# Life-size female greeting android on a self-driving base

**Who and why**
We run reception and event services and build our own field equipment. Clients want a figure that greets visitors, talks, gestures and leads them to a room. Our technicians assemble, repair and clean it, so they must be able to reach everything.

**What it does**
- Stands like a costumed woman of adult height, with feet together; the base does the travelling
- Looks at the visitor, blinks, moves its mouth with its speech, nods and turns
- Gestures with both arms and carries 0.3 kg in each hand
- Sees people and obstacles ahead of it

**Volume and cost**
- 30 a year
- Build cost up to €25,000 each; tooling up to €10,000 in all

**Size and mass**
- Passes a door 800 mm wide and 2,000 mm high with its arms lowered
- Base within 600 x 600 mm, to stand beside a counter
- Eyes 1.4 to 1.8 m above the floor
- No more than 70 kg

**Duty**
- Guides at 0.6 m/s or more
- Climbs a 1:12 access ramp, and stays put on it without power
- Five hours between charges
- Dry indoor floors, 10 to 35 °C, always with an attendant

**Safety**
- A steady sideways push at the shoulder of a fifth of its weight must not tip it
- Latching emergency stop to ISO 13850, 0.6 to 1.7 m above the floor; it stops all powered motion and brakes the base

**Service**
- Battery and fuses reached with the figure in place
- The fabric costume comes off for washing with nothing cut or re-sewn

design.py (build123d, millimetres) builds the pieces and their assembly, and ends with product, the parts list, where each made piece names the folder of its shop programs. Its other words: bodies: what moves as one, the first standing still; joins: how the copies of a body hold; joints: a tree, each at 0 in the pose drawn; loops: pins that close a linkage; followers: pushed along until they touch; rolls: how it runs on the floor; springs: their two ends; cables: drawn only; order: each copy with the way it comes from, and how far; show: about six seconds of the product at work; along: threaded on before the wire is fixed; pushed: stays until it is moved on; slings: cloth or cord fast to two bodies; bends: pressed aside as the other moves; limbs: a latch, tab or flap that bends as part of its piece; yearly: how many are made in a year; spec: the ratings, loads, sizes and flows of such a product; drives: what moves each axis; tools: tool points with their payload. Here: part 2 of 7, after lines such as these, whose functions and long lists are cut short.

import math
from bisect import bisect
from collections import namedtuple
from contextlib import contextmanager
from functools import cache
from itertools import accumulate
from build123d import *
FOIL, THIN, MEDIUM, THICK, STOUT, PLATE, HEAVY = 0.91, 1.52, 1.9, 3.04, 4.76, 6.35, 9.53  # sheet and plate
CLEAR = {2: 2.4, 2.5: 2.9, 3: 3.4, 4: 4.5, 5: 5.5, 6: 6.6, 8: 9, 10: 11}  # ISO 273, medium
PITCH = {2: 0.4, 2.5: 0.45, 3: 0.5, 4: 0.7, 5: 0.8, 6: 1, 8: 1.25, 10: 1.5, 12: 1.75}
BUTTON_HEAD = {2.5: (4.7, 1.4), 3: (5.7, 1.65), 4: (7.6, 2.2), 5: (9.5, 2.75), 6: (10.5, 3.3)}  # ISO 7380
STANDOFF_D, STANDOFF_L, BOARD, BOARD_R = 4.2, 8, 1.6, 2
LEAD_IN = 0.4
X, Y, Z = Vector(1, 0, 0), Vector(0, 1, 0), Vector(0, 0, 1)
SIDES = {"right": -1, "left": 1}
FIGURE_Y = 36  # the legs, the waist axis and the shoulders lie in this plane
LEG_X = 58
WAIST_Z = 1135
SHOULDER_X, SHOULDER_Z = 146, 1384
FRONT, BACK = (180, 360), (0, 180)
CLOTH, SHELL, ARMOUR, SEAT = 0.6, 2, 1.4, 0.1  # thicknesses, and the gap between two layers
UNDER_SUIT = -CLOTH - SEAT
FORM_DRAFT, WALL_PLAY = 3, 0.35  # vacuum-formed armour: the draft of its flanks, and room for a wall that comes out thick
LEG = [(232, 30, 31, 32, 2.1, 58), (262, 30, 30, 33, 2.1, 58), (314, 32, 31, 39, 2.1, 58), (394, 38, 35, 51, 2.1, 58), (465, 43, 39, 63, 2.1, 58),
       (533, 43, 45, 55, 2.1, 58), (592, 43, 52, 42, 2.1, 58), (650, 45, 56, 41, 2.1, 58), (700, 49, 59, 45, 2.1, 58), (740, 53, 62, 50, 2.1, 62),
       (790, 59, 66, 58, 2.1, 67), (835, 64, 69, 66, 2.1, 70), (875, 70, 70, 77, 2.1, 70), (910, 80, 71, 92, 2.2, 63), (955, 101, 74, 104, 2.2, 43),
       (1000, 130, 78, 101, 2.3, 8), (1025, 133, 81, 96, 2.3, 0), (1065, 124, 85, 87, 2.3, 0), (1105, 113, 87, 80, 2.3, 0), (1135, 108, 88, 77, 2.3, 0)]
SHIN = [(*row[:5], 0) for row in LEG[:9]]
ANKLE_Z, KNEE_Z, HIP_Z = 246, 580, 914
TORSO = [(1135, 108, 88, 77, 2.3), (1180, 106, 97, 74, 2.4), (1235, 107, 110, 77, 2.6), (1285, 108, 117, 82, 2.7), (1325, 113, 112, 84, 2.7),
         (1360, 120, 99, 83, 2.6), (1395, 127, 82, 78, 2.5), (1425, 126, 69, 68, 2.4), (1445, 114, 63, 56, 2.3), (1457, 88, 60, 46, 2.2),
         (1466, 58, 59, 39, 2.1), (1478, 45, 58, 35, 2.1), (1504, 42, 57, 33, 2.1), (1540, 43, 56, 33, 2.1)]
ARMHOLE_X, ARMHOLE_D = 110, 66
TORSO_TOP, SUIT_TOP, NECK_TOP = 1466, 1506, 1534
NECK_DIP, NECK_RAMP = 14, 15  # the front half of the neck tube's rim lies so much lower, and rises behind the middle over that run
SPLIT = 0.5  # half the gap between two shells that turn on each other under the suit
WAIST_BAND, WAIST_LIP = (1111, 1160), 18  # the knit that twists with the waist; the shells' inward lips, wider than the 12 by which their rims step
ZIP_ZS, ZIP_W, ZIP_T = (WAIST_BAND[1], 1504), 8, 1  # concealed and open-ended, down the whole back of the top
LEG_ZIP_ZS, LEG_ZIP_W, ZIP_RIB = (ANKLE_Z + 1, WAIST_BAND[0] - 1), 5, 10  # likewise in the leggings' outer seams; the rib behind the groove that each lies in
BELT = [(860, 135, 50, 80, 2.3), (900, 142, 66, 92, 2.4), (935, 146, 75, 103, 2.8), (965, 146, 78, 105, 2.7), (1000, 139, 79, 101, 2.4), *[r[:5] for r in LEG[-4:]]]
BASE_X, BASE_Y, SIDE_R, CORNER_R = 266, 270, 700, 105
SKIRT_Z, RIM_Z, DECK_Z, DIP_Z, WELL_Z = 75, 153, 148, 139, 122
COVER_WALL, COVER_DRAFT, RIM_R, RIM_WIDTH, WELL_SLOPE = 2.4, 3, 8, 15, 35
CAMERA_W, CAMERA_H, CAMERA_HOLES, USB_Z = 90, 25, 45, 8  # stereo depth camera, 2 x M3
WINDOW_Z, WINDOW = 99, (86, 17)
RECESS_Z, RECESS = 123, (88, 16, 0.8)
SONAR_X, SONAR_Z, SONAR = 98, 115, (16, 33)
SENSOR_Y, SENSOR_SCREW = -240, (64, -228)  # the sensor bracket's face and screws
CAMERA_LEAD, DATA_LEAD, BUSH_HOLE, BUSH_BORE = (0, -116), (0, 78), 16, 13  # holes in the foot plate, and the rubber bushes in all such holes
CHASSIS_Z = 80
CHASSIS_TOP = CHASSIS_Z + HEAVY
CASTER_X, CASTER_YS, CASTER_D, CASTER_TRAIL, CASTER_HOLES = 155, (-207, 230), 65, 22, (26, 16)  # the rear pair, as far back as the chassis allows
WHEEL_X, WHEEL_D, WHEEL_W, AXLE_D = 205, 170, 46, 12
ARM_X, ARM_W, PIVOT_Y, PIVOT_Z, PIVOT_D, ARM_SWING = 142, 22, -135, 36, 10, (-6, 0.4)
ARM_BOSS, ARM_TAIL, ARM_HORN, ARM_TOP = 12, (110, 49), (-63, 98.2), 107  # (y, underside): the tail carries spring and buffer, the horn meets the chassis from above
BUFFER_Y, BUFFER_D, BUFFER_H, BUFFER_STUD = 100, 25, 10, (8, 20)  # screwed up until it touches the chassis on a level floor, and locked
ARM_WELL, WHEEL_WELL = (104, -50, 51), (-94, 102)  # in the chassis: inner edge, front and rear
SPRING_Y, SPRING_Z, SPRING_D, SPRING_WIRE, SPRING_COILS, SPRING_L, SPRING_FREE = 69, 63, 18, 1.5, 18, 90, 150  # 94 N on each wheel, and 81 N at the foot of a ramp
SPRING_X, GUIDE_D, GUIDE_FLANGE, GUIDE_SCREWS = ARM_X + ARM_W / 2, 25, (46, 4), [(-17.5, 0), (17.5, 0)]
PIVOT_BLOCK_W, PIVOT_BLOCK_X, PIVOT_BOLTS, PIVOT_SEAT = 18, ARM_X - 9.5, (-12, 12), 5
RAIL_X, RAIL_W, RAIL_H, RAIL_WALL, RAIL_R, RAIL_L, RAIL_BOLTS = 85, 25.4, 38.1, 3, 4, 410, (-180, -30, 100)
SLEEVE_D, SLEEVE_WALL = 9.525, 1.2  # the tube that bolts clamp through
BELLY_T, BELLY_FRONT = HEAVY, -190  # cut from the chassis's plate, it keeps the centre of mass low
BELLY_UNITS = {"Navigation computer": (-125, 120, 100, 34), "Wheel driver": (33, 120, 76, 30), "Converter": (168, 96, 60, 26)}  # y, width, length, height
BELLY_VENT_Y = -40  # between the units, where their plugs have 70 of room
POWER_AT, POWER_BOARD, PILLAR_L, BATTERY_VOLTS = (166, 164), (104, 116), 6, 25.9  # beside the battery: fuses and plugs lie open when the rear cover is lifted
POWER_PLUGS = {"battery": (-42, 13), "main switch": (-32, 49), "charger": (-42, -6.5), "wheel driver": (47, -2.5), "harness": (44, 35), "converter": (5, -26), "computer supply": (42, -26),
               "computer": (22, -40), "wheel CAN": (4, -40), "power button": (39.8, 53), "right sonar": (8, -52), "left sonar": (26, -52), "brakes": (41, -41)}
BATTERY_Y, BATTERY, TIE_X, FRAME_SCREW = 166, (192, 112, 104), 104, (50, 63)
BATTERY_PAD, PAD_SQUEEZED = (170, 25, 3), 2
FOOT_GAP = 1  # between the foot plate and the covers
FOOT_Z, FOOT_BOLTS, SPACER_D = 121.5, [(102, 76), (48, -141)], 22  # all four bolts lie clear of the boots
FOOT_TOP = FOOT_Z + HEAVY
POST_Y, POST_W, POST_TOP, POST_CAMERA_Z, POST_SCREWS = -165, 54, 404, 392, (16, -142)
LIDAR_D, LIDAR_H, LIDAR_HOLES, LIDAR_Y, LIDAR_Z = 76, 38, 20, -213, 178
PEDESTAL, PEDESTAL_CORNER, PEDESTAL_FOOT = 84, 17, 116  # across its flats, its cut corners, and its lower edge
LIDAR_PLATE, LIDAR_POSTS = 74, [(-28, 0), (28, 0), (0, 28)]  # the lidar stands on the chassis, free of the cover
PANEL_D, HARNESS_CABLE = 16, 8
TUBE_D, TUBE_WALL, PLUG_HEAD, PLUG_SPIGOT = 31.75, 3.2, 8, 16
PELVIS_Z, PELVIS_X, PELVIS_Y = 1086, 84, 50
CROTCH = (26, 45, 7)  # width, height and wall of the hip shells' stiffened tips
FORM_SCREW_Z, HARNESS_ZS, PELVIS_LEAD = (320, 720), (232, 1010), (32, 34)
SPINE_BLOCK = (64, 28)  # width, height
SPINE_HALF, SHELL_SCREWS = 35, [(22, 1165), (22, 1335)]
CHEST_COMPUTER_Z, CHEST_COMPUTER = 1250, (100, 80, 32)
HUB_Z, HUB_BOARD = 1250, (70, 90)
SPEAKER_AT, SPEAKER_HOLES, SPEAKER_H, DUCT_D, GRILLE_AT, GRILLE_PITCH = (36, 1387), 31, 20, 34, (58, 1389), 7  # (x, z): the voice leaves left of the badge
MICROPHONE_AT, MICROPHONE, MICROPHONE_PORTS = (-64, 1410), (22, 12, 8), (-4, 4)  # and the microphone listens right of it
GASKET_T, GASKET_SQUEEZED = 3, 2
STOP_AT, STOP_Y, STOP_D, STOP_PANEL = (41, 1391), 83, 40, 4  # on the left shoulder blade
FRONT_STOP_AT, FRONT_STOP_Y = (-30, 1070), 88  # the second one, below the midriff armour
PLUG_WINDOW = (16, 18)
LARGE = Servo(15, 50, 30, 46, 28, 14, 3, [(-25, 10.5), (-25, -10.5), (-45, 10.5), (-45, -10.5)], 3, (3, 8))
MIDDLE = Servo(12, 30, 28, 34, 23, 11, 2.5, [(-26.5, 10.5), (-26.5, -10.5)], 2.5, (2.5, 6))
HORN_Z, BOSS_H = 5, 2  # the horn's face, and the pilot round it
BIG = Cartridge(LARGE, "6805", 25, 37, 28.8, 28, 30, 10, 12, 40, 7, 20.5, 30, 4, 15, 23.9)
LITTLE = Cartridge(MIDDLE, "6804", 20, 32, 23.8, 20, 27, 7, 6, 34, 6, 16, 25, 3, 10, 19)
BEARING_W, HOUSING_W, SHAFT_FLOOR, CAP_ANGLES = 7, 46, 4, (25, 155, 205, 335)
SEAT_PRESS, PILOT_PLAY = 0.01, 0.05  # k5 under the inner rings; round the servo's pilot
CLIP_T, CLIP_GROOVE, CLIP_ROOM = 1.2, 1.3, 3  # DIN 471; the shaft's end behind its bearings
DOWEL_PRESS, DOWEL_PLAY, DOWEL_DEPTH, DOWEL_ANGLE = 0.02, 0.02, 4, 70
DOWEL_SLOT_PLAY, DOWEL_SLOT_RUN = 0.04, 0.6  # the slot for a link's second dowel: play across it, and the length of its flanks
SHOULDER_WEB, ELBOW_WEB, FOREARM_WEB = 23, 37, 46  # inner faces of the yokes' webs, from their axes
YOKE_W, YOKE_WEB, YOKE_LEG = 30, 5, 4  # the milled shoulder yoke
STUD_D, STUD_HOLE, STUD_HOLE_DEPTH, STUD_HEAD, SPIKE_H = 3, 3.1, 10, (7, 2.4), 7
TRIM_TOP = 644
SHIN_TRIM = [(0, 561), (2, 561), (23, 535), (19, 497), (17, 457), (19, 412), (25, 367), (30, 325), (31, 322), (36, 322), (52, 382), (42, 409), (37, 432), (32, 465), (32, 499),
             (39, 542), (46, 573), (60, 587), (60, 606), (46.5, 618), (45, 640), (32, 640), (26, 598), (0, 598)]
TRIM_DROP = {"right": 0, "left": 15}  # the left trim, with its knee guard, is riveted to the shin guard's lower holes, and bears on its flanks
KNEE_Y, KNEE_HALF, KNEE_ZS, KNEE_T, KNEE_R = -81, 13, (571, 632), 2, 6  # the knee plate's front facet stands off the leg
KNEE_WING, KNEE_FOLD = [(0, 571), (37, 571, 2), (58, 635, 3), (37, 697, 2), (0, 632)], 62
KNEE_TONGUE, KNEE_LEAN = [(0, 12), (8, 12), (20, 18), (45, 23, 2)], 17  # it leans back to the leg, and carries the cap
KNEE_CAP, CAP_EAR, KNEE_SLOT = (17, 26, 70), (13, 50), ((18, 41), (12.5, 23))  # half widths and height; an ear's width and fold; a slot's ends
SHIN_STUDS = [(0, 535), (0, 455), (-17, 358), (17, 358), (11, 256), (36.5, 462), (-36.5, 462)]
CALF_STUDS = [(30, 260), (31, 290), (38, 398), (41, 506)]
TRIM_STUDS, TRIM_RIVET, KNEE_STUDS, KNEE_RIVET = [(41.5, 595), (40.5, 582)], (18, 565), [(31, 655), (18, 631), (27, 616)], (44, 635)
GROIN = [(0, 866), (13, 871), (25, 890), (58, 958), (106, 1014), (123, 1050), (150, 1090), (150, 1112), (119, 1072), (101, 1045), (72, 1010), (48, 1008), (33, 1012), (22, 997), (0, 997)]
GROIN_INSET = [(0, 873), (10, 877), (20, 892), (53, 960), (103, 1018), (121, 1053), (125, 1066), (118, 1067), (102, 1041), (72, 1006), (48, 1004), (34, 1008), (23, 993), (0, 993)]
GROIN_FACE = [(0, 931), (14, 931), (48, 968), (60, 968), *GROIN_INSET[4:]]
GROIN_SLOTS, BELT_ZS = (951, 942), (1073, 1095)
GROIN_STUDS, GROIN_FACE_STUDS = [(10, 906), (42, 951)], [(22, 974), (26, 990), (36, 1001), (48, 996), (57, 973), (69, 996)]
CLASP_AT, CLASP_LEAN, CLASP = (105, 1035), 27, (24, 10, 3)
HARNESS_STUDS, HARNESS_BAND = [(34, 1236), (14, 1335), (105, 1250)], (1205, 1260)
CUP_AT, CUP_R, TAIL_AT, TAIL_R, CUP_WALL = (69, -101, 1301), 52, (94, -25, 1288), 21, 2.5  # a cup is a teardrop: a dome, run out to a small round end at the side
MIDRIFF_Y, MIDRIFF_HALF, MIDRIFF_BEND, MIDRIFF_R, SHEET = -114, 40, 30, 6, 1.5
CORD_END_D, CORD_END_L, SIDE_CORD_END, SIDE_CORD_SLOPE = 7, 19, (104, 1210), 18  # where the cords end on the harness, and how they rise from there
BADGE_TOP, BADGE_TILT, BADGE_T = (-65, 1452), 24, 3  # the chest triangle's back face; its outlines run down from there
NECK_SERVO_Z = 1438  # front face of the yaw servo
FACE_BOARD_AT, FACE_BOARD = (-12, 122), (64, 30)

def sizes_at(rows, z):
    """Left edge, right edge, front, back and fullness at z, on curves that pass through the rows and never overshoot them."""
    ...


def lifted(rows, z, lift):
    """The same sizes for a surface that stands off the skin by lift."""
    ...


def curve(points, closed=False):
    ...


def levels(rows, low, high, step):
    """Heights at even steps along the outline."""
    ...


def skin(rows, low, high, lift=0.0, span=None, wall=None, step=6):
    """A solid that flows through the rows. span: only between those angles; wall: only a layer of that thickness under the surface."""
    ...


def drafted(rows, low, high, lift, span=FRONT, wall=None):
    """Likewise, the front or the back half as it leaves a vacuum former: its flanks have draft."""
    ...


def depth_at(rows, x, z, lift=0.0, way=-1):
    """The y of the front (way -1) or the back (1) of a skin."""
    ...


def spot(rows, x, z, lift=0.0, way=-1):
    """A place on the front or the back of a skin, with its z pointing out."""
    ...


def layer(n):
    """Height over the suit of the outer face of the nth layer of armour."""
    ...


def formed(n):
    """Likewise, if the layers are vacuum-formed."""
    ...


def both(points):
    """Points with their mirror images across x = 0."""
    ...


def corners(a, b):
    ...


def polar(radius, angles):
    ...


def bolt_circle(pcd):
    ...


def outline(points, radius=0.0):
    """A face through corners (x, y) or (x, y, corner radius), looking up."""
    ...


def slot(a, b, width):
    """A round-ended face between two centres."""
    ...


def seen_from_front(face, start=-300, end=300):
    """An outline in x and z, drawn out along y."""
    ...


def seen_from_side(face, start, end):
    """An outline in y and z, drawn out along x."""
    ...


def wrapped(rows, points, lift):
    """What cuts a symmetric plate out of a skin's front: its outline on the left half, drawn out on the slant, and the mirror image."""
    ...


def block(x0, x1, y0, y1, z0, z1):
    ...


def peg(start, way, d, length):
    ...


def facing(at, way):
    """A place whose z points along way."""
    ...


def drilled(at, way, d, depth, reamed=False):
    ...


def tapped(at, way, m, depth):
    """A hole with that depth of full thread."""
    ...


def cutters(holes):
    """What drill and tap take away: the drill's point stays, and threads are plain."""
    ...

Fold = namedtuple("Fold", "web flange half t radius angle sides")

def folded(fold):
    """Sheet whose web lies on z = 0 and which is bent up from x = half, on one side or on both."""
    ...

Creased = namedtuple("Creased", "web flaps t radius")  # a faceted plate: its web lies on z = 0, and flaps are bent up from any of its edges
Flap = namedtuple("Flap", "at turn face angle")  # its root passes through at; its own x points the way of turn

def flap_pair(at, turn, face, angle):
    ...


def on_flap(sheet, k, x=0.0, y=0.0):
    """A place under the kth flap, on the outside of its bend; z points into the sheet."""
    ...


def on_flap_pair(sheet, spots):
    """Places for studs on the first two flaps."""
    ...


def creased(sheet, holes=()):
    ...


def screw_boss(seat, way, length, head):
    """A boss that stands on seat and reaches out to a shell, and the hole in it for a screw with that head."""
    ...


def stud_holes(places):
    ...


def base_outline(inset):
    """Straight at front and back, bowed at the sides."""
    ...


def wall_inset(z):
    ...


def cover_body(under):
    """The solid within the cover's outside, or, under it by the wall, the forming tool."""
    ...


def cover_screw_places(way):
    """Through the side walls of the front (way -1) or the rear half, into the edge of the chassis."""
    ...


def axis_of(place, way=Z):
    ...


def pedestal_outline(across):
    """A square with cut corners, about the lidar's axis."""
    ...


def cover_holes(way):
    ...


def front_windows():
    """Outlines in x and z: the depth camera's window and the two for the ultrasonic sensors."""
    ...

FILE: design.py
def front_recess():
    """Its outline in x and z, and the y of its floor."""
    width, height, depth = RECESS
    return Pos(0, RECESS_Z) * outline(corners(width / 2, height / 2), 3.5), -BASE_Y + wall_inset(RECESS_Z) + depth


def foot_plate_outline(grow=0):
    with BuildSketch() as plan:
        add(outline(both([(38, POST_Y - 1, 3), (66, -150, 8), (100, -118, 12), (100, 30, 12), (113, 50, 8), (113, 84, 4), (98, 95, 4)])))
        if grow:
            offset(amount=grow)
    return plan.face()


def pedestal_opening():
    """It runs back into the foot plate's."""
    across = PEDESTAL + 2 * FOOT_GAP
    with BuildSketch() as plan:
        add(pedestal_outline(across))
        add(outline(both([(across / 2, 0), (across / 2, 60, 5)])))
    return Pos(0, LIDAR_Y) * plan.face()


def cover_half(way):
    """Cut out round the foot plate and the pedestal, so that it lifts off with the figure and the lidar in place."""
    with BuildPart() as cover:
        add(cover_body(0))
        add(cover_body(COVER_WALL), mode=Mode.SUBTRACT)
        split(bisect_by=Plane((0, way * 0.3, 0), z_dir=(0, way, 0)))
        extrude(Pos(0, 0, WELL_Z) * foot_plate_outline(FOOT_GAP), 2 * COVER_WALL, both=True, mode=Mode.SUBTRACT)
        add(cutters(cover_holes(way)), mode=Mode.SUBTRACT)
        if way < 0:
            add([seen_from_front(face, -BASE_Y - 5, -BASE_Y + 10) for face in front_windows()], mode=Mode.SUBTRACT)
            extrude(Pos(0, 0, PEDESTAL_FOOT) * pedestal_opening(), RIM_Z - PEDESTAL_FOOT, dir=Z, mode=Mode.SUBTRACT)
            recess, floor = front_recess()
            add(seen_from_front(recess, -BASE_Y - 5, floor), mode=Mode.SUBTRACT)
    return cover.part


@cache
def make_front_cover():
    return cover_half(-1)


@cache
def make_rear_cover():
    return cover_half(1)


def caster_screws():
    return [(side * CASTER_X + dx, y + dy) for side in (-1, 1) for y in CASTER_YS for dx, dy in corners(*CASTER_HOLES)]


def rail_bolts():
    return [(side * RAIL_X, y) for side in (-1, 1) for y in RAIL_BOLTS]


def chassis_face():
    with BuildSketch() as plate:
        add(base_outline(COVER_WALL + wall_inset(CHASSIS_TOP) + 0.3))
        for side in (-1, 1):
            inner, outer, (front, rear), (edge, arm_front, arm_rear) = WHEEL_X - WHEEL_W / 2 - 6, WHEEL_X + WHEEL_W / 2 + 6, WHEEL_WELL, ARM_WELL
            well = [(outer, rear), (inner, rear), (inner, arm_rear), (edge, arm_rear), (edge, arm_front), (inner, arm_front), (inner, front), (outer, front)]
            add(outline([(side * x, y) for x, y in well], 6), mode=Mode.SUBTRACT)
        with Locations(*both([(SPRING_X, SPRING_Y)])):
            Circle(SPRING_D / 2 + 2, mode=Mode.SUBTRACT)
        RectangleRounded(124, 180, 10, mode=Mode.SUBTRACT)  # for the belly's leads and air
        with Locations((0, -BASE_Y)):
            RectangleRounded(CAMERA_W + 8, 2 * (BASE_Y + SENSOR_Y) + 4, 5, mode=Mode.SUBTRACT)
        with Locations((0, LIDAR_Y + 1)):
            SlotOverall(36, 16, mode=Mode.SUBTRACT)  # cable way
    return plate.face()


def moved(spots, x, y):
    return [(x + dx, y + dy) for dx, dy in spots]


def pivot_bolts():
    return both([(PIVOT_BLOCK_X, PIVOT_Y + y) for y in PIVOT_BOLTS])


def chassis_holes():
    threads = [(6, caster_screws() + rail_bolts()), (8, both(FOOT_BOLTS)), (5, both([(TIE_X, BATTERY_Y)])), (3, moved(board_screws(POWER_BOARD), *POWER_AT)),
               (4, both([SENSOR_SCREW, *moved(GUIDE_SCREWS, SPRING_X, SPRING_Y)]) + moved(corners(*FRAME_SCREW), 0, BATTERY_Y))]
    plain = [drilled((x, y, HEAVY), -Z, CLEAR[m], HEAVY + 2) for m, spots in ((6, pivot_bolts()), (5, moved(LIDAR_POSTS, 0, LIDAR_Y))) for x, y in spots]
    edge = [tapped(p.position - axis_of(p) * (COVER_WALL + 0.4) - Z * CHASSIS_Z, -axis_of(p), 4, 11) for way in (-1, 1) for p in cover_screw_places(way)]
    return [tapped((x, y, HEAVY), -Z, m, HEAVY + 2 * PITCH[m]) for m, spots in threads for x, y in spots] + plain + edge


def plate_of(face, thickness, holes=()):
    with BuildPart() as plate:
        extrude(face, thickness, dir=Z)
        if holes:
            add(cutters(holes), mode=Mode.SUBTRACT)
    return plate.part


@cache
def make_chassis():
    return plate_of(chassis_face(), HEAVY, chassis_holes())


def rail_holes():
    """Bolt size in the upper wall, sleeve size in the lower."""
    return [hole for y in RAIL_BOLTS for hole in (drilled((0, y, RAIL_H / 2), -Z, CLEAR[6], RAIL_WALL + 2), drilled((0, y, -RAIL_H / 2), Z, 10, RAIL_WALL + 2))]


@cache
def make_rail():
    with BuildPart() as rail:
        with BuildSketch(Plane.XZ):
            RectangleRounded(RAIL_W, RAIL_H, RAIL_R)
            RectangleRounded(RAIL_W - 2 * RAIL_WALL, RAIL_H - 2 * RAIL_WALL, RAIL_R - RAIL_WALL, mode=Mode.SUBTRACT)
        extrude(amount=RAIL_L / 2, both=True)
        add(cutters(rail_holes()), mode=Mode.SUBTRACT)
    return rail.part


RAIL_SLEEVE_L, BATTERY_POST_L, LIDAR_POST_L = RAIL_H - RAIL_WALL, BATTERY[2] + PAD_SQUEEZED - STOUT, LIDAR_Z - HEAVY - CHASSIS_TOP


def spacer_tube(length):
    with BuildPart() as tube:
        with BuildSketch():
            Circle(SLEEVE_D / 2)
            Circle(SLEEVE_D / 2 - SLEEVE_WALL, mode=Mode.SUBTRACT)
        extrude(amount=length)
    return tube.part


@cache
def make_rail_sleeve():
    return spacer_tube(RAIL_SLEEVE_L)


@cache
def make_battery_post():
    return spacer_tube(BATTERY_POST_L)


@cache
def make_lidar_post():
    return spacer_tube(LIDAR_POST_L)


def lidar_plate_face():
    return pierced(pedestal_outline(LIDAR_PLATE), BUSH_HOLE, [(0, 0)])


def lidar_plate_holes():
    return [*(tapped((x, y, HEAVY), -Z, 5, HEAVY + 2) for x, y in LIDAR_POSTS), *(drilled((x, y, HEAVY), -Z, CLEAR[3], HEAVY + 2) for x, y in corners(LIDAR_HOLES, LIDAR_HOLES))]


@cache
def make_lidar_plate():
    return plate_of(lidar_plate_face(), HEAVY, lidar_plate_holes())


@cache
def make_lidar_pedestal():
    """A skirt that hangs on the lidar plate's edge and hides its posts."""
    with BuildPart() as pedestal:
        extrude(Pos(0, 0, PEDESTAL_FOOT) * pedestal_outline(PEDESTAL), LIDAR_Z - SEAT - PEDESTAL_FOOT, dir=Z)
        fillet(pedestal.edges().group_by(Axis.Z)[-1], SHELL)
        extrude(Pos(0, 0, PEDESTAL_FOOT) * pedestal_outline(PEDESTAL - 2 * COVER_WALL), LIDAR_Z - HEAVY - PEDESTAL_FOOT, dir=Z, mode=Mode.SUBTRACT)
        extrude(pedestal_outline(LIDAR_PLATE + 2 * SEAT), LIDAR_Z, dir=Z, mode=Mode.SUBTRACT)
    return pedestal.part


def unit_screws(width, length):
    return corners(width / 2 - 10, length / 2 - 10)


def board_screws(size):
    return corners(size[0] / 2 - 4, size[1] / 2 - 4)


def pierced(face, d, spots):
    """The face with round holes in it."""
    with BuildSketch() as sketch:
        add(face)
        with Locations(*spots):
            Circle(d / 2, mode=Mode.SUBTRACT)
    return sketch.face()


def belly_plate_face():
    half = RAIL_X + RAIL_W / 2
    return pierced(outline(both([(half, BELLY_FRONT), (half, RAIL_L / 2)]), 5), 10, [(x, BELLY_VENT_Y + y) for x in range(-40, 41, 20) for y in (-20, 0, 20)])  # vents


def belly_plate_holes():
    units = [(dx, y + dy) for y, width, length, _ in BELLY_UNITS.values() for dx, dy in unit_screws(width, length)]
    return [drilled((x, y, BELLY_T), -Z, CLEAR[m], BELLY_T + 2) for m, spots in ((6, rail_bolts()), (3, units)) for x, y in spots]


@cache
def make_belly_plate():
    return plate_of(belly_plate_face(), BELLY_T, belly_plate_holes())


def swing_arm_face():
    """Seen from the side: the pivot ahead, the axle in the middle under the horn, spring and buffer behind on the tail."""
    nose, low, high, (tail, under), (horn, over) = PIVOT_Y - ARM_BOSS, PIVOT_Z - ARM_BOSS, PIVOT_Z + ARM_BOSS, ARM_TAIL, ARM_HORN
    return outline([(nose, low, 10), (-120, low, 20), (-20, under, 30), (tail, under, 2), (tail, SPRING_Z, 1), (24, SPRING_Z, 9), (14, ARM_TOP, 8), (horn, ARM_TOP, 2), (horn, over, 1),
                    (-22, over, 9), (-22, 74, 9), (-120, high, 20), (nose, high, 10)])


def swing_arm_holes():
    return [drilled((ARM_W, PIVOT_Y, PIVOT_Z), -X, PIVOT_D + 2, ARM_W + 2, reamed=True), drilled((ARM_W, 0, WHEEL_D / 2), -X, AXLE_D, ARM_W + 2, reamed=True),
            *(tapped((ARM_W / 2, y, SPRING_Z), -Z, 8, 17) for y in (SPRING_Y, BUFFER_Y)), tapped((ARM_W / 2, 0, ARM_TOP), -Z, 6, 20)]


@cache
def make_swing_arm():
    with BuildPart() as arm:
        extrude(Plane.YZ * swing_arm_face(), ARM_W, dir=X)
        add(cutters(swing_arm_holes()), mode=Mode.SUBTRACT)
    return arm.part


def pivot_block_face():
    """Seen from the side, about the pivot. It hangs under the chassis."""
    top = CHASSIS_Z - PIVOT_Z
    return outline(both([(ARM_BOSS, -ARM_BOSS, 8), (19, top - 22, 20), (19, top, 1)]))


def pivot_block_holes():
    return [tapped((PIVOT_BLOCK_W / 2 - PIVOT_SEAT, 0, 0), -X, 8, 16), *(tapped((0, y, CHASSIS_Z - PIVOT_Z), -Z, 6, 18) for y in PIVOT_BOLTS)]


@cache
def make_pivot_block():
    """The pivot's shoulder stands in a seat, which takes the wheel's bending off the thread."""
    with BuildPart() as part:
        extrude(Plane.YZ * pivot_block_face(), PIVOT_BLOCK_W / 2, both=True)
        add([peg((PIVOT_BLOCK_W / 2, 0, 0), -X, PIVOT_D, PIVOT_SEAT), *cutters(pivot_block_holes())], mode=Mode.SUBTRACT)
    return part.part


def round_piece(profile, holes=()):
    with BuildPart() as part:
        revolve(Plane.XZ * outline(profile), Axis.Z)
        if holes:
            add(cutters(holes), mode=Mode.SUBTRACT)
    return part.part


def stepped(steps, bore):
    """The profile of a turned piece: its (diameter, length) steps from z = 0 up, with a lead-in at both ends."""
    heights = [0, *accumulate(length for _, length in steps)]
    wall = [(d / 2, z) for (d, _), low, high in zip(steps, heights, heights[1:]) for z in (low, high)]
    (r0, _), (r1, top) = wall[0], wall[-1]
    return [(bore / 2, 0), (r0 - LEAD_IN, 0), (r0, LEAD_IN), *wall[1:-1], (r1, top - LEAD_IN), (r1 - LEAD_IN, top), (bore / 2, top)]


FOOT_SPACER = [(SPACER_D, FOOT_Z - CHASSIS_TOP)], CLEAR[8]
GUIDE_BORE, GUIDE_DEPTH, GUIDE_ROOF = SPRING_D + 1, SPRING_Z + SPRING_L - CHASSIS_TOP, 3
SPRING_GUIDE = [(GUIDE_D, GUIDE_ROOF + GUIDE_DEPTH - GUIDE_FLANGE[1]), GUIDE_FLANGE], 0


@cache
def make_foot_spacer():
    return round_piece(stepped(*FOOT_SPACER))


def spring_guide_holes():
    return [drilled((x, y, GUIDE_ROOF + GUIDE_DEPTH), -Z, CLEAR[4], GUIDE_FLANGE[1] + 1) for x, y in GUIDE_SCREWS]


@cache
def make_spring_guide():
    """A flanged cup, drawn mouth up; it stands mouth down over the spring."""
    *wall, (_, top) = stepped(*SPRING_GUIDE)
    return round_piece([*wall, (GUIDE_BORE / 2, top), (GUIDE_BORE / 2, GUIDE_ROOF), (0, GUIDE_ROOF)], spring_guide_holes())


@cache
def make_wheel_spring():
    with BuildPart() as spring:
        Cylinder(SPRING_D / 2, SPRING_L, align=(Align.CENTER, Align.CENTER, Align.MIN))
        Hole(SPRING_D / 2 - SPRING_WIRE)
    return spring.part


def battery_frame_face():
    with BuildSketch() as plate:
        RectangleRounded(2 * TIE_X + 16, 2 * FRAME_SCREW[1] + 14, 8)
        RectangleRounded(BATTERY[0] + 0.6, BATTERY[1] + 0.6, 5, mode=Mode.SUBTRACT)
    return pierced(pierced(plate.face(), CLEAR[5], both([(TIE_X, 0)])), CLEAR[4] + 0.3, corners(*FRAME_SCREW))


@cache
def make_battery_frame():
    return plate_of(battery_frame_face(), STOUT)


def battery_bar_face():
    return pierced(outline(corners(TIE_X + 7, 15), 4), CLEAR[5], both([(TIE_X, 0)]))


@cache
def make_battery_bar():
    return plate_of(battery_bar_face(), STOUT)


def folded_piece(fold, holes):
    with BuildPart() as part:
        add(folded(fold))
        if holes:
            add(cutters(holes), mode=Mode.SUBTRACT)
    return part.part


def sensor_bracket_fold():
    """Its foot lies on the chassis; x runs forward, to the face that carries the sensors."""
    t, r, wide = MEDIUM, 2, SONAR_X + 9
    rise = SONAR_Z + 13 - CHASSIS_TOP - t - r
    upright = outline([(0, -wide), (rise, -wide, 3), (rise, 18 - wide, 3), (14, 28 - wide, 3), (14, wide - 28, 3), (rise, wide - 18, 3), (rise, wide, 3), (0, wide)])
    return Fold(outline([(-t - r, -wide), (-t - r, wide), (-19, wide, 3), (-19, -wide, 3)]), upright, -t - r, t, r, 90, 1)


def sensor_screws():
    """(x, z) in the product."""
    return both([(CAMERA_HOLES / 2, WINDOW_Z), (SONAR_X, SONAR_Z - 8), (SONAR_X, SONAR_Z + 8)])


def sensor_bracket_holes():
    feet = [drilled((SENSOR_Y - y, x, MEDIUM), -Z, CLEAR[4], 4) for x, y in both([SENSOR_SCREW])]
    leads = [drilled((0, x, z - CHASSIS_TOP), -X, 5, 4) for x, z in both([(SONAR_X, SONAR_Z)])]
    return feet + leads + [drilled((0, x, z - CHASSIS_TOP), -X, CLEAR[3], 4) for x, z in sensor_screws()]


@cache
def make_sensor_bracket():
    return folded_piece(sensor_bracket_fold(), sensor_bracket_holes())


def camera_post_fold():
    t, r, wide = STOUT, 7.5, POST_W / 2
    rise = POST_TOP - FOOT_TOP - t - r
    return Fold(outline([(-t - r, -wide), (-t - r, wide), (-34, wide, 4), (-34, -wide, 4)]), outline([(0, -wide), (rise, -wide, 2), (rise, wide, 2), (0, wide)]), -t - r, t, r, 90, 1)


def camera_post_holes():
    return [*(drilled((POST_Y - y, x, STOUT), -Z, CLEAR[5], 7) for x, y in both([POST_SCREWS])),
            *(drilled((0, x, z - FOOT_TOP), -X, CLEAR[3], 7) for x, z in both([(CAMERA_HOLES / 2, POST_CAMERA_Z)]))]


@cache
def make_camera_post():
    return folded_piece(camera_post_fold(), camera_post_holes())


def board_of(size, holes=()):
    return plate_of(pierced(outline(corners(size[0] / 2, size[1] / 2), BOARD_R), 3.2, board_screws(size)), BOARD, holes)


@cache
def make_power_board():
    """With a hole for the polarising peg of each JST VH socket."""
    sockets = {"charger": (2, 0), "computer supply": (3, 0), "converter": (4, 0), "harness": (6, 90)}
    pegs = [Pos(*POWER_PLUGS[name], BOARD) * Rot(Z=angle) * Pos(-(3.96 * (pins - 1) + 1.5) / 2, 1.7) for name, (pins, angle) in sockets.items()]
    return board_of(POWER_BOARD, [drilled(place.position, -Z, 1.45, BOARD + 1) for place in pegs])


@cache
def make_hub_board():
    return board_of(HUB_BOARD)


@cache
def make_face_board():
    return board_of(FACE_BOARD)


# ================================================================ legs and hips: z from the floor
LEFT_HALF = block(0.05, 200, -200, 200, 0, 1200)


def foot_plate_face():
    face = pierced(foot_plate_outline(), TUBE_D + 0.25, both([(LEG_X, FIGURE_Y)]))
    return pierced(pierced(face, CLEAR[8], both(FOOT_BOLTS)), BUSH_HOLE, [CAMERA_LEAD, DATA_LEAD])


def foot_plate_holes():
    return [tapped((x, y, HEAVY), -Z, 5, HEAVY + 2) for x, y in both([POST_SCREWS])]


@cache
def make_foot_plate():
    return plate_of(foot_plate_face(), HEAVY, foot_plate_holes())


TUBE_ZS = FOOT_Z + 1, PELVIS_Z - PLUG_HEAD


def leg_post_holes():
    back = TUBE_D / 2
    return [*(tapped((0, back, z), -Y, 3, 7) for z in FORM_SCREW_Z), *(drilled((0, back, z), -Y, BUSH_HOLE, 8) for z in HARNESS_ZS)]


@cache
def make_leg_post():
    with BuildPart() as post:
        with BuildSketch(Plane.XY.offset(TUBE_ZS[0])):
            Circle(TUBE_D / 2)
            Circle(TUBE_D / 2 - TUBE_WALL, mode=Mode.SUBTRACT)
        extrude(amount=TUBE_ZS[1] - TUBE_ZS[0])
        add(cutters(leg_post_holes()), mode=Mode.SUBTRACT)
    return post.part


POST_PLUG = [(25.2, PLUG_SPIGOT), (31, PLUG_HEAD)], 0


def post_plug_holes():
    return [tapped((0, 0, PLUG_SPIGOT + PLUG_HEAD), -Z, 10, PLUG_SPIGOT + PLUG_HEAD + 3)]


@cache
def make_post_plug():
    return round_piece(stepped(*POST_PLUG), post_plug_holes())


def pelvis_plate_face():
    face = pierced(outline(corners(PELVIS_X, PELVIS_Y), 16), CLEAR[10], both([(LEG_X, 0)]))
    face = pierced(face, BIG.outside - 4, [(0, 0)])
    return pierced(face, BUSH_HOLE, both([PELVIS_LEAD]))


def pelvis_plate_holes():
    cap = [drilled((y, x, PLATE), -Z, CLEAR[BIG.screw], 9) for x, y in cap_screws(BIG)]
    return cap + [tapped((x, y, PLATE / 2), (-x, 0, 0), 3, 8) for x, y in corners(PELVIS_X, 22)]


@cache
def make_pelvis_plate():
    return plate_of(pelvis_plate_face(), PLATE, pelvis_plate_holes())


def seam_strip(rows, low, high, width, inner_lift, outer_lift):
    """A strip down the outer side of a leg, between two heights over its skin."""
    inner, outer = (curve([Vector(lifted(rows, z, lift)[1], -width / 2, z) for z in levels(rows, low, high, 6)]) for lift in (inner_lift, outer_lift))
    return Solid.extrude(Face(Wire([inner, outer, *(Edge.make_line(inner @ t, outer @ t) for t in (0, 1))])), Y * width)


def zip_way(rows, low, high):
    """The groove for a legging's zip, and the rib behind it."""
    floor = UNDER_SUIT - ZIP_T - 2 * SEAT
    return seam_strip(rows, low, high, LEG_ZIP_W + 1, floor, 1), seam_strip(rows, low - 2, high + 2, ZIP_RIB, floor - SHELL, 0)


def leg_form(rows, x, low, high, screw_z):
    """A hollow form that slides down the post at x on two ribs, and is screwed to it from behind. The shin's serves both legs, and is grooved on both sides."""
    grooves, backing = ([strip] if x else [strip, strip.mirror(Plane.YZ)] for strip in zip_way(rows, low - 1, high + 1))
    room = skin(rows, low - 1, high + 1, UNDER_SUIT - SHELL).cut(*backing)
    boss, hole = screw_boss((x, TUBE_D / 2 + 0.05, screw_z), Y, 70, BUTTON_HEAD[3][0])
    with BuildPart(mode=Mode.PRIVATE) as ribs:
        for z in (low + 14, high - 64):
            with BuildSketch(Plane.XY.offset(z)):
                with Locations((x, 0)):
                    Circle(TUBE_D / 2 + 3)
                    Rectangle(200, 3)
                    Rectangle(3, 200)
                    Circle(TUBE_D / 2 + 0.25, mode=Mode.SUBTRACT)
        extrude(amount=12)
        add(boss)
    with BuildPart() as form:
        add(skin(rows, low, high, UNDER_SUIT))
        add(room.cut(*ribs.solids()), mode=Mode.SUBTRACT)
        add([hole, *grooves], mode=Mode.SUBTRACT)
        if x:
            add(LEFT_HALF, mode=Mode.INTERSECT)
    return form.part


@cache
def make_shin_form():
    return leg_form(SHIN, 0, ANKLE_Z, KNEE_Z - 0.2, FORM_SCREW_Z[0])

@cache
def make_left_thigh_form():
    return leg_form(LEG, LEG_X, KNEE_Z, HIP_Z - 0.2, FORM_SCREW_Z[1])


def mirrored(shape, about=Plane.YZ):
    with BuildPart() as other:
        add(mirror(shape, about, mode=Mode.PRIVATE))
    return other.part


@cache
def make_right_thigh_form():
    return mirrored(make_left_thigh_form())


def bossed_shell(outer, room, screws, *openings):
    """outer less room, with the bosses left standing inside it."""
    with BuildPart() as shell:
        add(outer)
        add(room.cut(*(boss for boss, _ in screws)), mode=Mode.SUBTRACT)
        add([*(hole for _, hole in screws), *openings], mode=Mode.SUBTRACT)
    return shell.part


def front_stop_place():
    return facing((FRONT_STOP_AT[0], -FRONT_STOP_Y, FRONT_STOP_AT[1]), -Y)


def waist_opening():
    """Inside the lips that close hips and chest toward each other."""
    _, half, front, back, _ = TORSO[0]
    return Solid.extrude(Pos(0, (back - front) / 2, WAIST_Z - 5) * Face(Wire([Edge.make_ellipse(half - WAIST_LIP, (front + back) / 2 - WAIST_LIP)])), Z * 10)


@cache
def make_left_hip_shell():
    """Its wall is thicker at the tips of the crotch; the leg's post passes between them."""
    screws = [screw_boss((PELVIS_X, y, PELVIS_Z + PLATE / 2), X, 60, BUTTON_HEAD[3][0]) for y in (-22, 22)]
    width, height, wall = CROTCH
    tips = block(-1, width, -150, 150, HIP_Z - 0.5, HIP_Z + height).cut(skin(LEG, HIP_Z - 2, HIP_Z + height + 2, UNDER_SUIT - wall))
    outer = skin(LEG, HIP_Z, WAIST_Z - SPLIT, UNDER_SUIT).split(Plane.YZ.offset(0.05))
    groove, backing = zip_way(LEG, HIP_Z - 1, WAIST_BAND[0])
    return bossed_shell(outer, skin(LEG, HIP_Z - 1, WAIST_Z - SPLIT - SHELL, UNDER_SUIT - SHELL).cut(*tips.solids(), backing), screws, waist_opening(), groove)


@cache
def make_right_hip_shell():
    """The top of the front stop button's turret stands against the edge of the pelvis plate, which shares a blow on it with the shell."""
    button, reach = front_stop_place(), FRONT_STOP_Y - PELVIS_Y - 0.05
    with BuildPart() as shell:
        add(mirrored(make_left_hip_shell()))
        add(button * peg((0, 0, 0), -Z, STOP_D, reach))
        add([button * peg((0, 0, -STOP_PANEL), -Z, STOP_D - 6, reach), button * peg((0, 0, 1), -Z, PANEL_D + 0.3, 10)], mode=Mode.SUBTRACT)
    return shell.part


def legging(span):
    with BuildPart() as panel:
        add(skin(LEG, ANKLE_Z, WAIST_BAND[0], 0, span, CLOTH))
        add(LEFT_HALF, mode=Mode.INTERSECT)
    return panel.part


@cache
def make_left_legging_front():
    return legging(FRONT)


@cache
def make_left_legging_back():
    return legging(BACK)


@cache
def make_right_legging_front():
    """Cut round the front stop button's turret."""
    with BuildPart() as panel:
        add(mirrored(make_left_legging_front()))
        add(front_stop_place() * peg((0, 0, 5), -Z, STOP_D + 1, 40), mode=Mode.SUBTRACT)
    return panel.part


@cache
def make_right_legging_back():
    return mirrored(make_left_legging_back())


# ---------------------------------------------------------------- leg and hip armour
def armour(rows, low, high, n, cutter=None, holes=(), span=FRONT):
    """The nth layer over a skin: formed sheet, trimmed to its outline."""
    with BuildPart() as plate:
        add(drafted(rows, low, high, formed(n), span, ARMOUR))
        if cutter:
            add(cutter, mode=Mode.INTERSECT)
        if holes:
            add(holes, mode=Mode.SUBTRACT)
    return plate.part


def studs_on(rows, spots, n, play=0.0):
    return [spot(rows, x, z, formed(n) + play + SEAT / 2) for x, z in spots]


def trim_place(hand):
    return Pos(0, 0, -TRIM_DROP[hand])


def shin_studs():
    return studs_on(SHIN, SHIN_STUDS, 1)


def trim_studs():
    return studs_on(SHIN, both(TRIM_STUDS), 2, WALL_PLAY)


def trim_rivets():
    return studs_on(SHIN, both([TRIM_RIVET]), 2, WALL_PLAY)


KNEE = Location(Plane((0, KNEE_Y, 0), x_dir=-X, z_dir=Y))  # the knee plate's z points back, its y up


def knee_plate_sheet():
    low, high = KNEE_ZS
    wing = pierced(outline(KNEE_WING), STUD_HOLE, [*KNEE_STUDS, KNEE_RIVET])
    tongue = Rot(Z=-90) * outline(both([(half, run, *radius) for run, half, *radius in KNEE_TONGUE]))
    return Creased(outline(both([(KNEE_HALF, low), (KNEE_HALF, high)])), [*flap_pair((KNEE_HALF, 0), 0, wing, KNEE_FOLD), Flap((0, high), 90, tongue, KNEE_LEAN)], KNEE_T, KNEE_R)


def knee_cap_sheet():
    (low, high, height), (width, fold) = KNEE_CAP, CAP_EAR
    edge, lean = math.hypot(high - low, height), math.atan2(high - low, height)
    with BuildSketch() as web:
        add(outline(both([(low, 0), (high, height)])))
        add([slot(*((side * x, z) for x, z in KNEE_SLOT), 4.5) for side in (-1, 1)], mode=Mode.SUBTRACT)
    ear = outline([(0, 0), (1, 0), (width, edge, 2), (0, edge)])
    return Creased(web.face(), flap_pair((low, 0), -math.degrees(lean), ear, fold), SHEET, 2 * SHEET)


def knee_cap_place():
    return KNEE * on_flap(knee_plate_sheet(), 2) * Pos(-3, 0, -SHEET) * Rot(Z=-90)


def knee_studs(spots):
    return [KNEE * place for place in on_flap_pair(knee_plate_sheet(), spots)]


def shin_guard_holes():
    return [*shin_studs(), *(trim_place(hand) * place for hand in SIDES for place in trim_rivets())]


def shin_trim_holes():
    return [*trim_studs(), *trim_rivets(), *knee_studs([KNEE_RIVET])]


def calf_studs():
    return [spot(SHIN, x, z, formed(1) + WALL_PLAY / 2, 1) for x, z in both(CALF_STUDS)]


@cache
def make_shin_guard():
    return armour(SHIN, ANKLE_Z, KNEE_Z - 2, 1, holes=stud_holes(shin_guard_holes()))


@cache
def make_calf_guard():
    return armour(SHIN, ANKLE_Z, KNEE_Z - 2, 1, holes=stud_holes(calf_studs()), span=(0.5, 179.5))


@cache
def make_shin_trim():
    return armour(SHIN, 300, TRIM_TOP, 2, wrapped(SHIN, SHIN_TRIM, formed(2)), stud_holes(shin_trim_holes()))


@cache
def make_knee_plate():
    return creased(knee_plate_sheet())


@cache
def make_knee_cap():
    return creased(knee_cap_sheet())


def belt_studs():
    """The rivets through two layers, through three, and through the clasps as well."""
    clasps = [clasp_place(side) * Pos(x, y, CLASP[2]) for side in (-1, 1) for x, y in clasp_studs()]
    return studs_on(BELT, both(GROIN_STUDS) + [(0, 884)], 2, WALL_PLAY), studs_on(BELT, both(GROIN_FACE_STUDS), 3, WALL_PLAY), clasps


@cache
def make_belt_front():
    return armour(BELT, 860, 1110, 1, wrapped(BELT, GROIN, formed(1)), stud_holes(sum(belt_studs(), [])))


@cache
def make_groin_plate():
    return armour(BELT, 860, 1110, 2, wrapped(BELT, GROIN_INSET, formed(2)), stud_holes(sum(belt_studs(), [])))


def groin_slots():
    return [slot((-9, z), (9, z), 4.5) for z in GROIN_SLOTS]


@cache
def make_groin_face():
    slots = [seen_from_front(face) for face in groin_slots()]
    return armour(BELT, 920, 1110, 3, wrapped(BELT, GROIN_FACE, formed(3)), stud_holes(sum(belt_studs()[1:], [])) + slots)


@cache
def make_belt_back():
    return solid_of(skin(BELT, *BELT_ZS, layer(1), (0.1, 179.9), ARMOUR))


def clasp_place(side):
    """On the hip, with its x along the belt."""
    place = spot(BELT, side * CLASP_AT[0], CLASP_AT[1], formed(3) + WALL_PLAY)
    (up, out), = polar(1, [CLASP_LEAN])
    along, normal = Vector(side * out, 0, up), axis_of(place)
    return frame(place.position, along - Y * along.dot(normal) / normal.Y, normal)


def clasp_studs():
    return both([((CLASP[0] - CLASP[1]) / 2, 0)])


@cache
def make_belt_clasp():
    """Two riveted leaves and a knuckle."""
    length, width, height = CLASP
    with BuildPart() as clasp:
        with BuildSketch():
            SlotOverall(length, width)
            with Locations(*clasp_studs()):
                Circle(STUD_HOLE / 2, mode=Mode.SUBTRACT)
        extrude(amount=height)
        with Locations((0, 0, height)):
            Cylinder(width / 5, width, rotation=(90, 0, 0))
    return clasp.part


# ================================================================ joint cartridges: a servo, two ball bearings and a hollow shaft
def housing_length(size):
    return HORN_Z + CLIP_ROOM + size.span


def shaft_top(size):
    """From the servo's front face."""
    return housing_length(size) + size.neck + size.head_h


def cap_screws(size):
    return polar(size.radius - 5.5, CAP_ANGLES)


def side_screws(size):
    """(x, z) on both flats of the housing."""
    return [(x, z) for x in (-size.side, size.side) for z in (6, housing_length(size) - 6)]


def housing_faces(size):
    """The outline of the barrel, and that of the foot, which reaches back over the servo."""
    with BuildSketch() as barrel:
        Circle(size.radius)
        Rectangle(3 * size.radius, HOUSING_W, mode=Mode.INTERSECT)
    y = size.servo.width / 2
    root = -math.sqrt(size.radius ** 2 - y ** 2)
    with BuildSketch() as foot:
        add(barrel.face())
        add(outline([(0, -y), (0, y), (-size.servo.tail, y, 2), (-size.servo.tail, -y, 2)]))
        fillet([v for v in foot.vertices() if abs(v.X - root) < 0.01], 5.5)
    return barrel.face(), foot.face()


def housing_holes(size):
    servo = [tapped((x, y, 0), Z, size.servo.bolt, size.tail + 1) for x, y in size.servo.holes]
    cap = [tapped((x, y, housing_length(size)), -Z, size.screw, 2 * size.screw + 1) for x, y in cap_screws(size)]
    return servo + cap + [tapped((x, side * HOUSING_W / 2, z), (0, -side, 0), 3, 6) for x, z in side_screws(size) for side in (-1, 1)]


def pilot_d(servo):
    return servo.horn + 2


def clip_room_d(size):
    return size.outside - 2.5


def horn_dowels(servo):
    """Two dowels centre the horn and carry its torque; their radii differ, so that it fits one way only."""
    return [(servo.pcd / 2 + 1, 0), (-servo.pcd / 2, 0)] if servo.dowel else []


def head_dowels(size, turn=0):
    """Likewise between the shaft's head and the link, in whose frame the shaft is turned so far."""
    return [polar(size.pcd / 2 - k, [DOWEL_ANGLE + 180 * k + turn])[0] for k in (0, 1)]


def head_dowel_holes(size, turn, depth, at=(0, 0, 0)):
    return [drilled(Vector(at) + (x, y, 0), Z, size.servo.dowel[0] + DOWEL_PLAY, depth, reamed=True) for x, y in head_dowels(size, turn)]


def head_dowel_slot(size, turn, at=(0, 0, 0)):
    """A reamed hole locates the link on the first dowel. The second lies in this slot, which points at the first: its flanks take the torque, its length the scatter of their distance."""
    first, second = (hole.at for hole in head_dowel_holes(size, turn, 1, at))
    run = (first - second).normalized() * DOWEL_SLOT_RUN / 2
    return Pos(0, 0, second.Z) * slot(*((end.X, end.Y) for end in (second - run, second + run)), size.servo.dowel[0] + DOWEL_SLOT_PLAY)


def housing(size):
    barrel, foot = housing_faces(size)
    with BuildPart() as part:
        extrude(foot, size.tail, dir=Z)
        extrude(barrel, housing_length(size), dir=Z)
        with Locations((0, 0, housing_length(size))):
            CounterBoreHole((pilot_d(size.servo) + PILOT_PLAY) / 2, size.outside / 2, size.span)
            Hole(clip_room_d(size) / 2, size.span + CLIP_ROOM)
        chamfer(part.faces().sort_by(Axis.Z)[-1].inner_wires()[0].edges(), LEAD_IN)
        add(cutters(housing_holes(size)), mode=Mode.SUBTRACT)
    return part.part


def shaft_steps(size):
    return [(size.bore + SEAT_PRESS, CLIP_ROOM + size.span), (size.ring - 0.3, size.neck), (size.head, size.head_h)]


def shaft_holes(size):
    """For the horn's screws, which go in through the hollow, for the dowels, and the threads of the head."""
    top, servo = shaft_top(size) - HORN_Z, size.servo
    horn = [drilled((x, y, 0), Z, CLEAR[servo.screw], 6) for x, y in bolt_circle(servo.pcd)]
    head = [tapped((x, y, top), -Z, size.screw, size.head_h + 2 * PITCH[size.screw]) for x, y in bolt_circle(size.pcd)]
    tight = servo.dowel[0] - DOWEL_PRESS
    dowels = [drilled((x, y, 0), Z, tight, 6, reamed=True) for x, y in horn_dowels(servo)] + [drilled((x, y, top), -Z, tight, DOWEL_DEPTH + 1, reamed=True) for x, y in head_dowels(size)]
    return horn + head + dowels + [tapped((x, 0, top - size.head_h / 2), (-x, 0, 0), 3, (size.head - size.hollow) / 2 + 1) for x in (-size.head / 2, size.head / 2)]


def shaft(size):
    *wall, (_, top) = stepped(shaft_steps(size), 0)
    seat, low = (size.bore + SEAT_PRESS) / 2, CLIP_ROOM - CLIP_GROOVE
    groove = [(seat, low), (size.groove / 2, low), (size.groove / 2, CLIP_ROOM), (seat, CLIP_ROOM)]
    return round_piece([*wall[:3], *groove, *wall[3:], (size.hollow / 2, top), (size.hollow / 2, SHAFT_FLOOR), (0, SHAFT_FLOOR)], shaft_holes(size))


def bearing_spacer(size):
    """Lies between the outer rings."""
    return [(size.outside - 0.2, size.span - 2 * BEARING_W)], size.outside - 3.5


def shaft_sleeve(size):
    """Lies between the inner rings: the second bearing is pressed home on it. A pull on the shaft goes by circlip and sleeve to the cap, a push to the housing's shoulder."""
    return [(size.ring - 0.3, size.span - 2 * BEARING_W)], size.bore + 0.1


def cap_face(size):
    return pierced(pierced(housing_faces(size)[0], size.outside - 3.5, [(0, 0)]), CLEAR[size.screw], cap_screws(size))


@cache
def make_large_housing():
    return housing(BIG)


@cache
def make_small_housing():
    return housing(LITTLE)


@cache
def make_large_shaft():
    return shaft(BIG)


@cache
def make_small_shaft():
    return shaft(LITTLE)


@cache
def make_large_bearing_spacer():
    return round_piece(stepped(*bearing_spacer(BIG)))


@cache
def make_large_shaft_sleeve():
    return round_piece(stepped(*shaft_sleeve(BIG)))


@cache
def make_small_bearing_spacer():
    return round_piece(stepped(*bearing_spacer(LITTLE)))


@cache
def make_small_shaft_sleeve():
    return round_piece(stepped(*shaft_sleeve(LITTLE)))


@cache
def make_large_bearing_cap():
    return plate_of(cap_face(BIG), MEDIUM)


@cache
def make_small_bearing_cap():
    return plate_of(cap_face(LITTLE), MEDIUM)


# ================================================================ torso
WAIST_SERVO_Z = PELVIS_Z - housing_length(BIG)
SPINE_Z = WAIST_SERVO_Z + shaft_top(BIG)
PITCH_SERVO_X = SHOULDER_X - SHOULDER_WEB - YOKE_WEB - shaft_top(BIG)
SPINE_SCREWS = [(x, SPINE_Z + z) for x in (-24, 24) for z in (7, 19)]
SPINE_Y = HOUSING_W / 2 + THICK  # outer faces of the spine plates


def spine_block_face():
    return outline(corners(SPINE_BLOCK[0] / 2, HOUSING_W / 2), 3)


def spine_block_holes():
    down = [drilled((x, y, SPINE_BLOCK[1]), -Z, CLEAR[BIG.screw], SPINE_BLOCK[1] + 2) for x, y in bolt_circle(BIG.pcd)]
    return down + head_dowel_holes(BIG, -90, 6)[:1] + [tapped((x, side * HOUSING_W / 2, z - SPINE_Z), (0, -side, 0), 5, 11) for x, z in SPINE_SCREWS for side in (-1, 1)]


@cache
def make_spine_block():
    with BuildPart() as part:
        add(plate_of(spine_block_face(), SPINE_BLOCK[1], spine_block_holes()))
        extrude(head_dowel_slot(BIG, -90), 6, dir=Z, mode=Mode.SUBTRACT)
    return part.part


def housing_screws():
    """(x, z) on a spine plate: both shoulders and the neck."""
    return both([(PITCH_SERVO_X + along, SHOULDER_Z + across) for across, along in side_screws(BIG)]) + [(x, NECK_SERVO_Z + z) for x, z in side_screws(LITTLE)]


def spine_plate_face():
    """Its windows lie over the bus sockets of both shoulder servos and the neck servo."""
    tip, top = PITCH_SERVO_X + housing_length(BIG), NECK_SERVO_Z + housing_length(LITTLE) - 1
    edge = [(SPINE_HALF, SPINE_Z + 1, 4), (SPINE_HALF, 1196, 10), (48, 1212, 10), (48, 1325, 20), (tip, SHOULDER_Z - 22, 3), (tip, SHOULDER_Z + 22, 3), (46, 1414, 12),
            (30, 1436, 8), (15, 1442, 6), (15, top, 3)]
    with BuildSketch() as plate:
        add(pierced(pierced(outline(both(edge)), CLEAR[3], housing_screws()), CLEAR[5], SPINE_SCREWS))
        with Locations(*both([(PITCH_SERVO_X - LARGE.depth / 2, SHOULDER_Z - LARGE.tail / 2), (MIDDLE.tail / 2, NECK_SERVO_Z - MIDDLE.depth / 2)])):
            RectangleRounded(*PLUG_WINDOW, 4, mode=Mode.SUBTRACT)
    return pierced(plate.face(), 20, [(0, 1172), (0, 1322)])  # cable ways


def shell_threads():
    return [tapped((x, z, THICK), -Z, 3, THICK + 1) for x, z in both(SHELL_SCREWS)]


def front_spine_plate_holes():
    units = [tapped((x, z, THICK), -Z, 3, THICK + 1) for x, z in moved(both([(SPEAKER_HOLES, 0)]), *SPEAKER_AT)]
    return shell_threads() + units + [drilled((x, HUB_Z + z, THICK), -Z, STANDOFF_D, 5) for x, z in board_screws(HUB_BOARD)]


def rear_spine_plate_holes():
    return shell_threads() + [drilled((x, CHEST_COMPUTER_Z + z, THICK), -Z, CLEAR[3], 5) for x, z in unit_screws(*CHEST_COMPUTER[:2])]


@cache
def make_front_spine_plate():
    return plate_of(spine_plate_face(), THICK, front_spine_plate_holes())


@cache
def make_rear_spine_plate():
    return plate_of(spine_plate_face(), THICK, rear_spine_plate_holes())


def between_arms(inset):
    return block(inset - ARMHOLE_X, ARMHOLE_X - inset, -200, 200, 1100, 1600)


def microphone_place():
    """On a flat inside the chest shell; z points in."""
    return spot(TORSO, *MICROPHONE_AT, UNDER_SUIT - SHELL) * FLIP * Pos(0, 0, 2)


def chest_fittings():
    """(boss, hole): the duct from the speaker's cone to its grille, and the microphone's flat; then the holes of grille and ports, which the knit lets the sound through."""
    (x, z), (to_x, to_z), y = SPEAKER_AT, GRILLE_AT, -SPINE_Y - SPEAKER_H - GASKET_SQUEEZED
    run = Vector(to_x - x, depth_at(TORSO, to_x, to_z) - y, to_z - z) * 1.8
    duct = Solid.extrude(facing((x, y, z), Y) * pierced(Face(Wire.make_circle(DUCT_D / 2 + 2.5)), DUCT_D, [(0, 0)]), run)
    grille = [(0, 0), *polar(GRILLE_PITCH, range(0, 360, 60)), *polar(2 * GRILLE_PITCH - 1, range(15, 360, 30))]
    holes = [peg((x, depth_at(TORSO, x, z) + 7, z), -Y, 4.5, 12) for x, z in moved(grille, to_x - 2, to_z)]
    holes += [microphone_place() * peg((x, 0, 1), -Z, 2, 8) for x in MICROPHONE_PORTS]
    return [duct, microphone_place() * slab(MICROPHONE[0] + 2, MICROPHONE[1] + 2, 3, -10, 0)], holes


def stop_button_place():
    return facing((STOP_AT[0], STOP_Y, STOP_AT[1]), Y)


def zip_strip(grow=0.0):
    """The zip under the back seam, or, grown, its groove."""
    low, high = ZIP_ZS
    def edge(lift):
        return curve([Vector(-ZIP_W / 2 - 3 * grow, depth_at(TORSO, 0, z, lift, 1), z) for z in levels(TORSO, low - 5 * grow, high + 5 * grow, 5)])

    inner, outer = edge(UNDER_SUIT - ZIP_T - grow), edge(UNDER_SUIT + 10 * grow)
    return Solid.extrude(Face(Wire([inner, outer, *(Edge.make_line(inner @ t, outer @ t) for t in (0, 1))])), X * (ZIP_W + 6 * grow))


def torso_shell(way, inside, holes):
    """inside: what is left standing in it."""
    span, low = (FRONT if way < 0 else BACK), WAIST_Z + SPLIT
    screws = [screw_boss((x, way * SPINE_Y, z), Y * way, 110, BUTTON_HEAD[3][0]) for x, z in both(SHELL_SCREWS)]
    outer = skin(TORSO, low, TORSO_TOP, UNDER_SUIT, span, step=5).intersect(between_arms(0.2))[0]
    room = skin(TORSO, low + SHELL, TORSO_TOP + 1, UNDER_SUIT - SHELL, span).intersect(between_arms(0.2 + SHELL))[0]
    with BuildPart() as shell:
        add(bossed_shell(outer, Compound(room.cut(*inside).solids()), screws, waist_opening()))
        add([peg((side * 90, 0, SHOULDER_Z), X * side, ARMHOLE_D, 40) for side in (-1, 1)], mode=Mode.SUBTRACT)
        add(holes, mode=Mode.SUBTRACT)
    return shell.part


@cache
def make_chest_shell():
    return torso_shell(-1, *chest_fittings())


@cache
def make_back_shell():
    """The stop button sits on a turret that stands on the spine plate, which takes a blow on it."""
    button, reach = stop_button_place(), STOP_Y - SPINE_Y
    rib = block(-ZIP_W, ZIP_W, 20, 100, ZIP_ZS[0] - 4, TORSO_TOP + 2).cut(skin(TORSO, WAIST_Z, TORSO_TOP + 4, UNDER_SUIT - SHELL - ZIP_T, BACK))
    vents = [peg((x, 40, z), Y, 5, 100) for x, z in both([(x, z) for x in (14, 27, 40) for z in (1190, 1275, 1295)])]  # for the computer's air
    with BuildPart() as shell:
        add(torso_shell(1, [rib], [*vents, zip_strip(SEAT)]))
        add(button * peg((0, 0, 0), -Z, STOP_D, reach))
        add([button * peg((0, 0, -STOP_PANEL), -Z, STOP_D - 6, reach), peg((STOP_AT[0], SPINE_Y + 14, STOP_AT[1]), -Z, 8, STOP_D / 2 + 2)], mode=Mode.SUBTRACT)
        add(button * peg((0, 0, 1), -Z, PANEL_D + 0.3, 10), mode=Mode.SUBTRACT)
    return shell.part


def bodice(span, *openings):
    with BuildPart() as panel:
        add(skin(TORSO, WAIST_BAND[1], SUIT_TOP, 0, span, CLOTH, step=5))
        add(between_arms(0), mode=Mode.INTERSECT)
        if openings:
            add(openings, mode=Mode.SUBTRACT)
    return panel.part


@cache
def make_bodice_front():
    return bodice(FRONT)


@cache
def make_left_bodice_back():
    """Cut round the stop button's turret."""
    return bodice(BACK, block(-200, SEAT / 2, -10, 100, WAIST_Z, NECK_TOP), stop_button_place() * peg((0, 0, 5), -Z, STOP_D + 1, 40))


@cache
def make_right_bodice_back():
    return bodice(BACK, block(200, -SEAT / 2, -10, 100, WAIST_Z, NECK_TOP))


WAIST_ROWS = [(z, *sizes_at(LEG if z < WAIST_Z else TORSO, z)[1:]) for z in range(WAIST_Z - 36, WAIST_Z + 37, 12)]


def waist_panel(span):
    with BuildPart() as panel:
        add(skin(WAIST_ROWS, *WAIST_BAND, SEAT, span, CLOTH))
    return panel.part


@cache
def make_waist_panel_front():
    return waist_panel(FRONT)


@cache
def make_waist_panel_back():
    return waist_panel(BACK)


@cache
def make_neck_tube():
    """Its rim dips in front, inside the throat skin: the head's frame plates pass over it when the head nods and tilts at once."""
    dip = outline([(-80, NECK_TOP - NECK_DIP), (0, NECK_TOP - NECK_DIP, 10), (2 * NECK_RAMP, NECK_TOP + NECK_DIP), (-80, NECK_TOP + NECK_DIP)])
    with BuildPart() as neck:
        add(skin(TORSO, TORSO_TOP + 0.05, NECK_TOP, UNDER_SUIT, step=3))
        add(skin([(z, *TORSO[-2][1:]) for z in (1400, 1600)], TORSO_TOP - 1, NECK_TOP + 1, UNDER_SUIT - SHELL), mode=Mode.SUBTRACT)
        add(zip_strip(SEAT), mode=Mode.SUBTRACT)
        add(seen_from_side(dip, -60, 60), mode=Mode.SUBTRACT)
    return neck.part


# ---------------------------------------------------------------- chest armour
CUP_RUN = Vector(TAIL_AT) - Vector(CUP_AT)
CUP_TAPER = math.asin((CUP_R - TAIL_R) / CUP_RUN.length)
MIDRIFF_PLACE = Location(Plane((0, MIDRIFF_Y, 0), x_dir=-X, z_dir=Y)) * Pos(0, 0, -FOIL)  # its z points back, its y up
BADGE_PLACE = Pos(0, *BADGE_TOP) * Rot(X=90 - BADGE_TILT)


def harness_studs():
    return studs_on(TORSO, both(HARNESS_STUDS), 1, WALL_PLAY / 2)


def side_cord_end(side):
    """Along the harness at the side of the chest: z points along the cord, x away from the body."""
    seat = spot(TORSO, side * SIDE_CORD_END[0], SIDE_CORD_END[1], layer(1))
    out = axis_of(seat)
    way = (out.cross(Z) * side).normalized() * math.cos(math.radians(SIDE_CORD_SLOPE)) + out.cross(Z.cross(out)).normalized() * math.sin(math.radians(SIDE_CORD_SLOPE))
    return Location(Plane(seat.position + out * (CORD_END_D / 2 + 0.05) - way * 6, x_dir=out, z_dir=way))
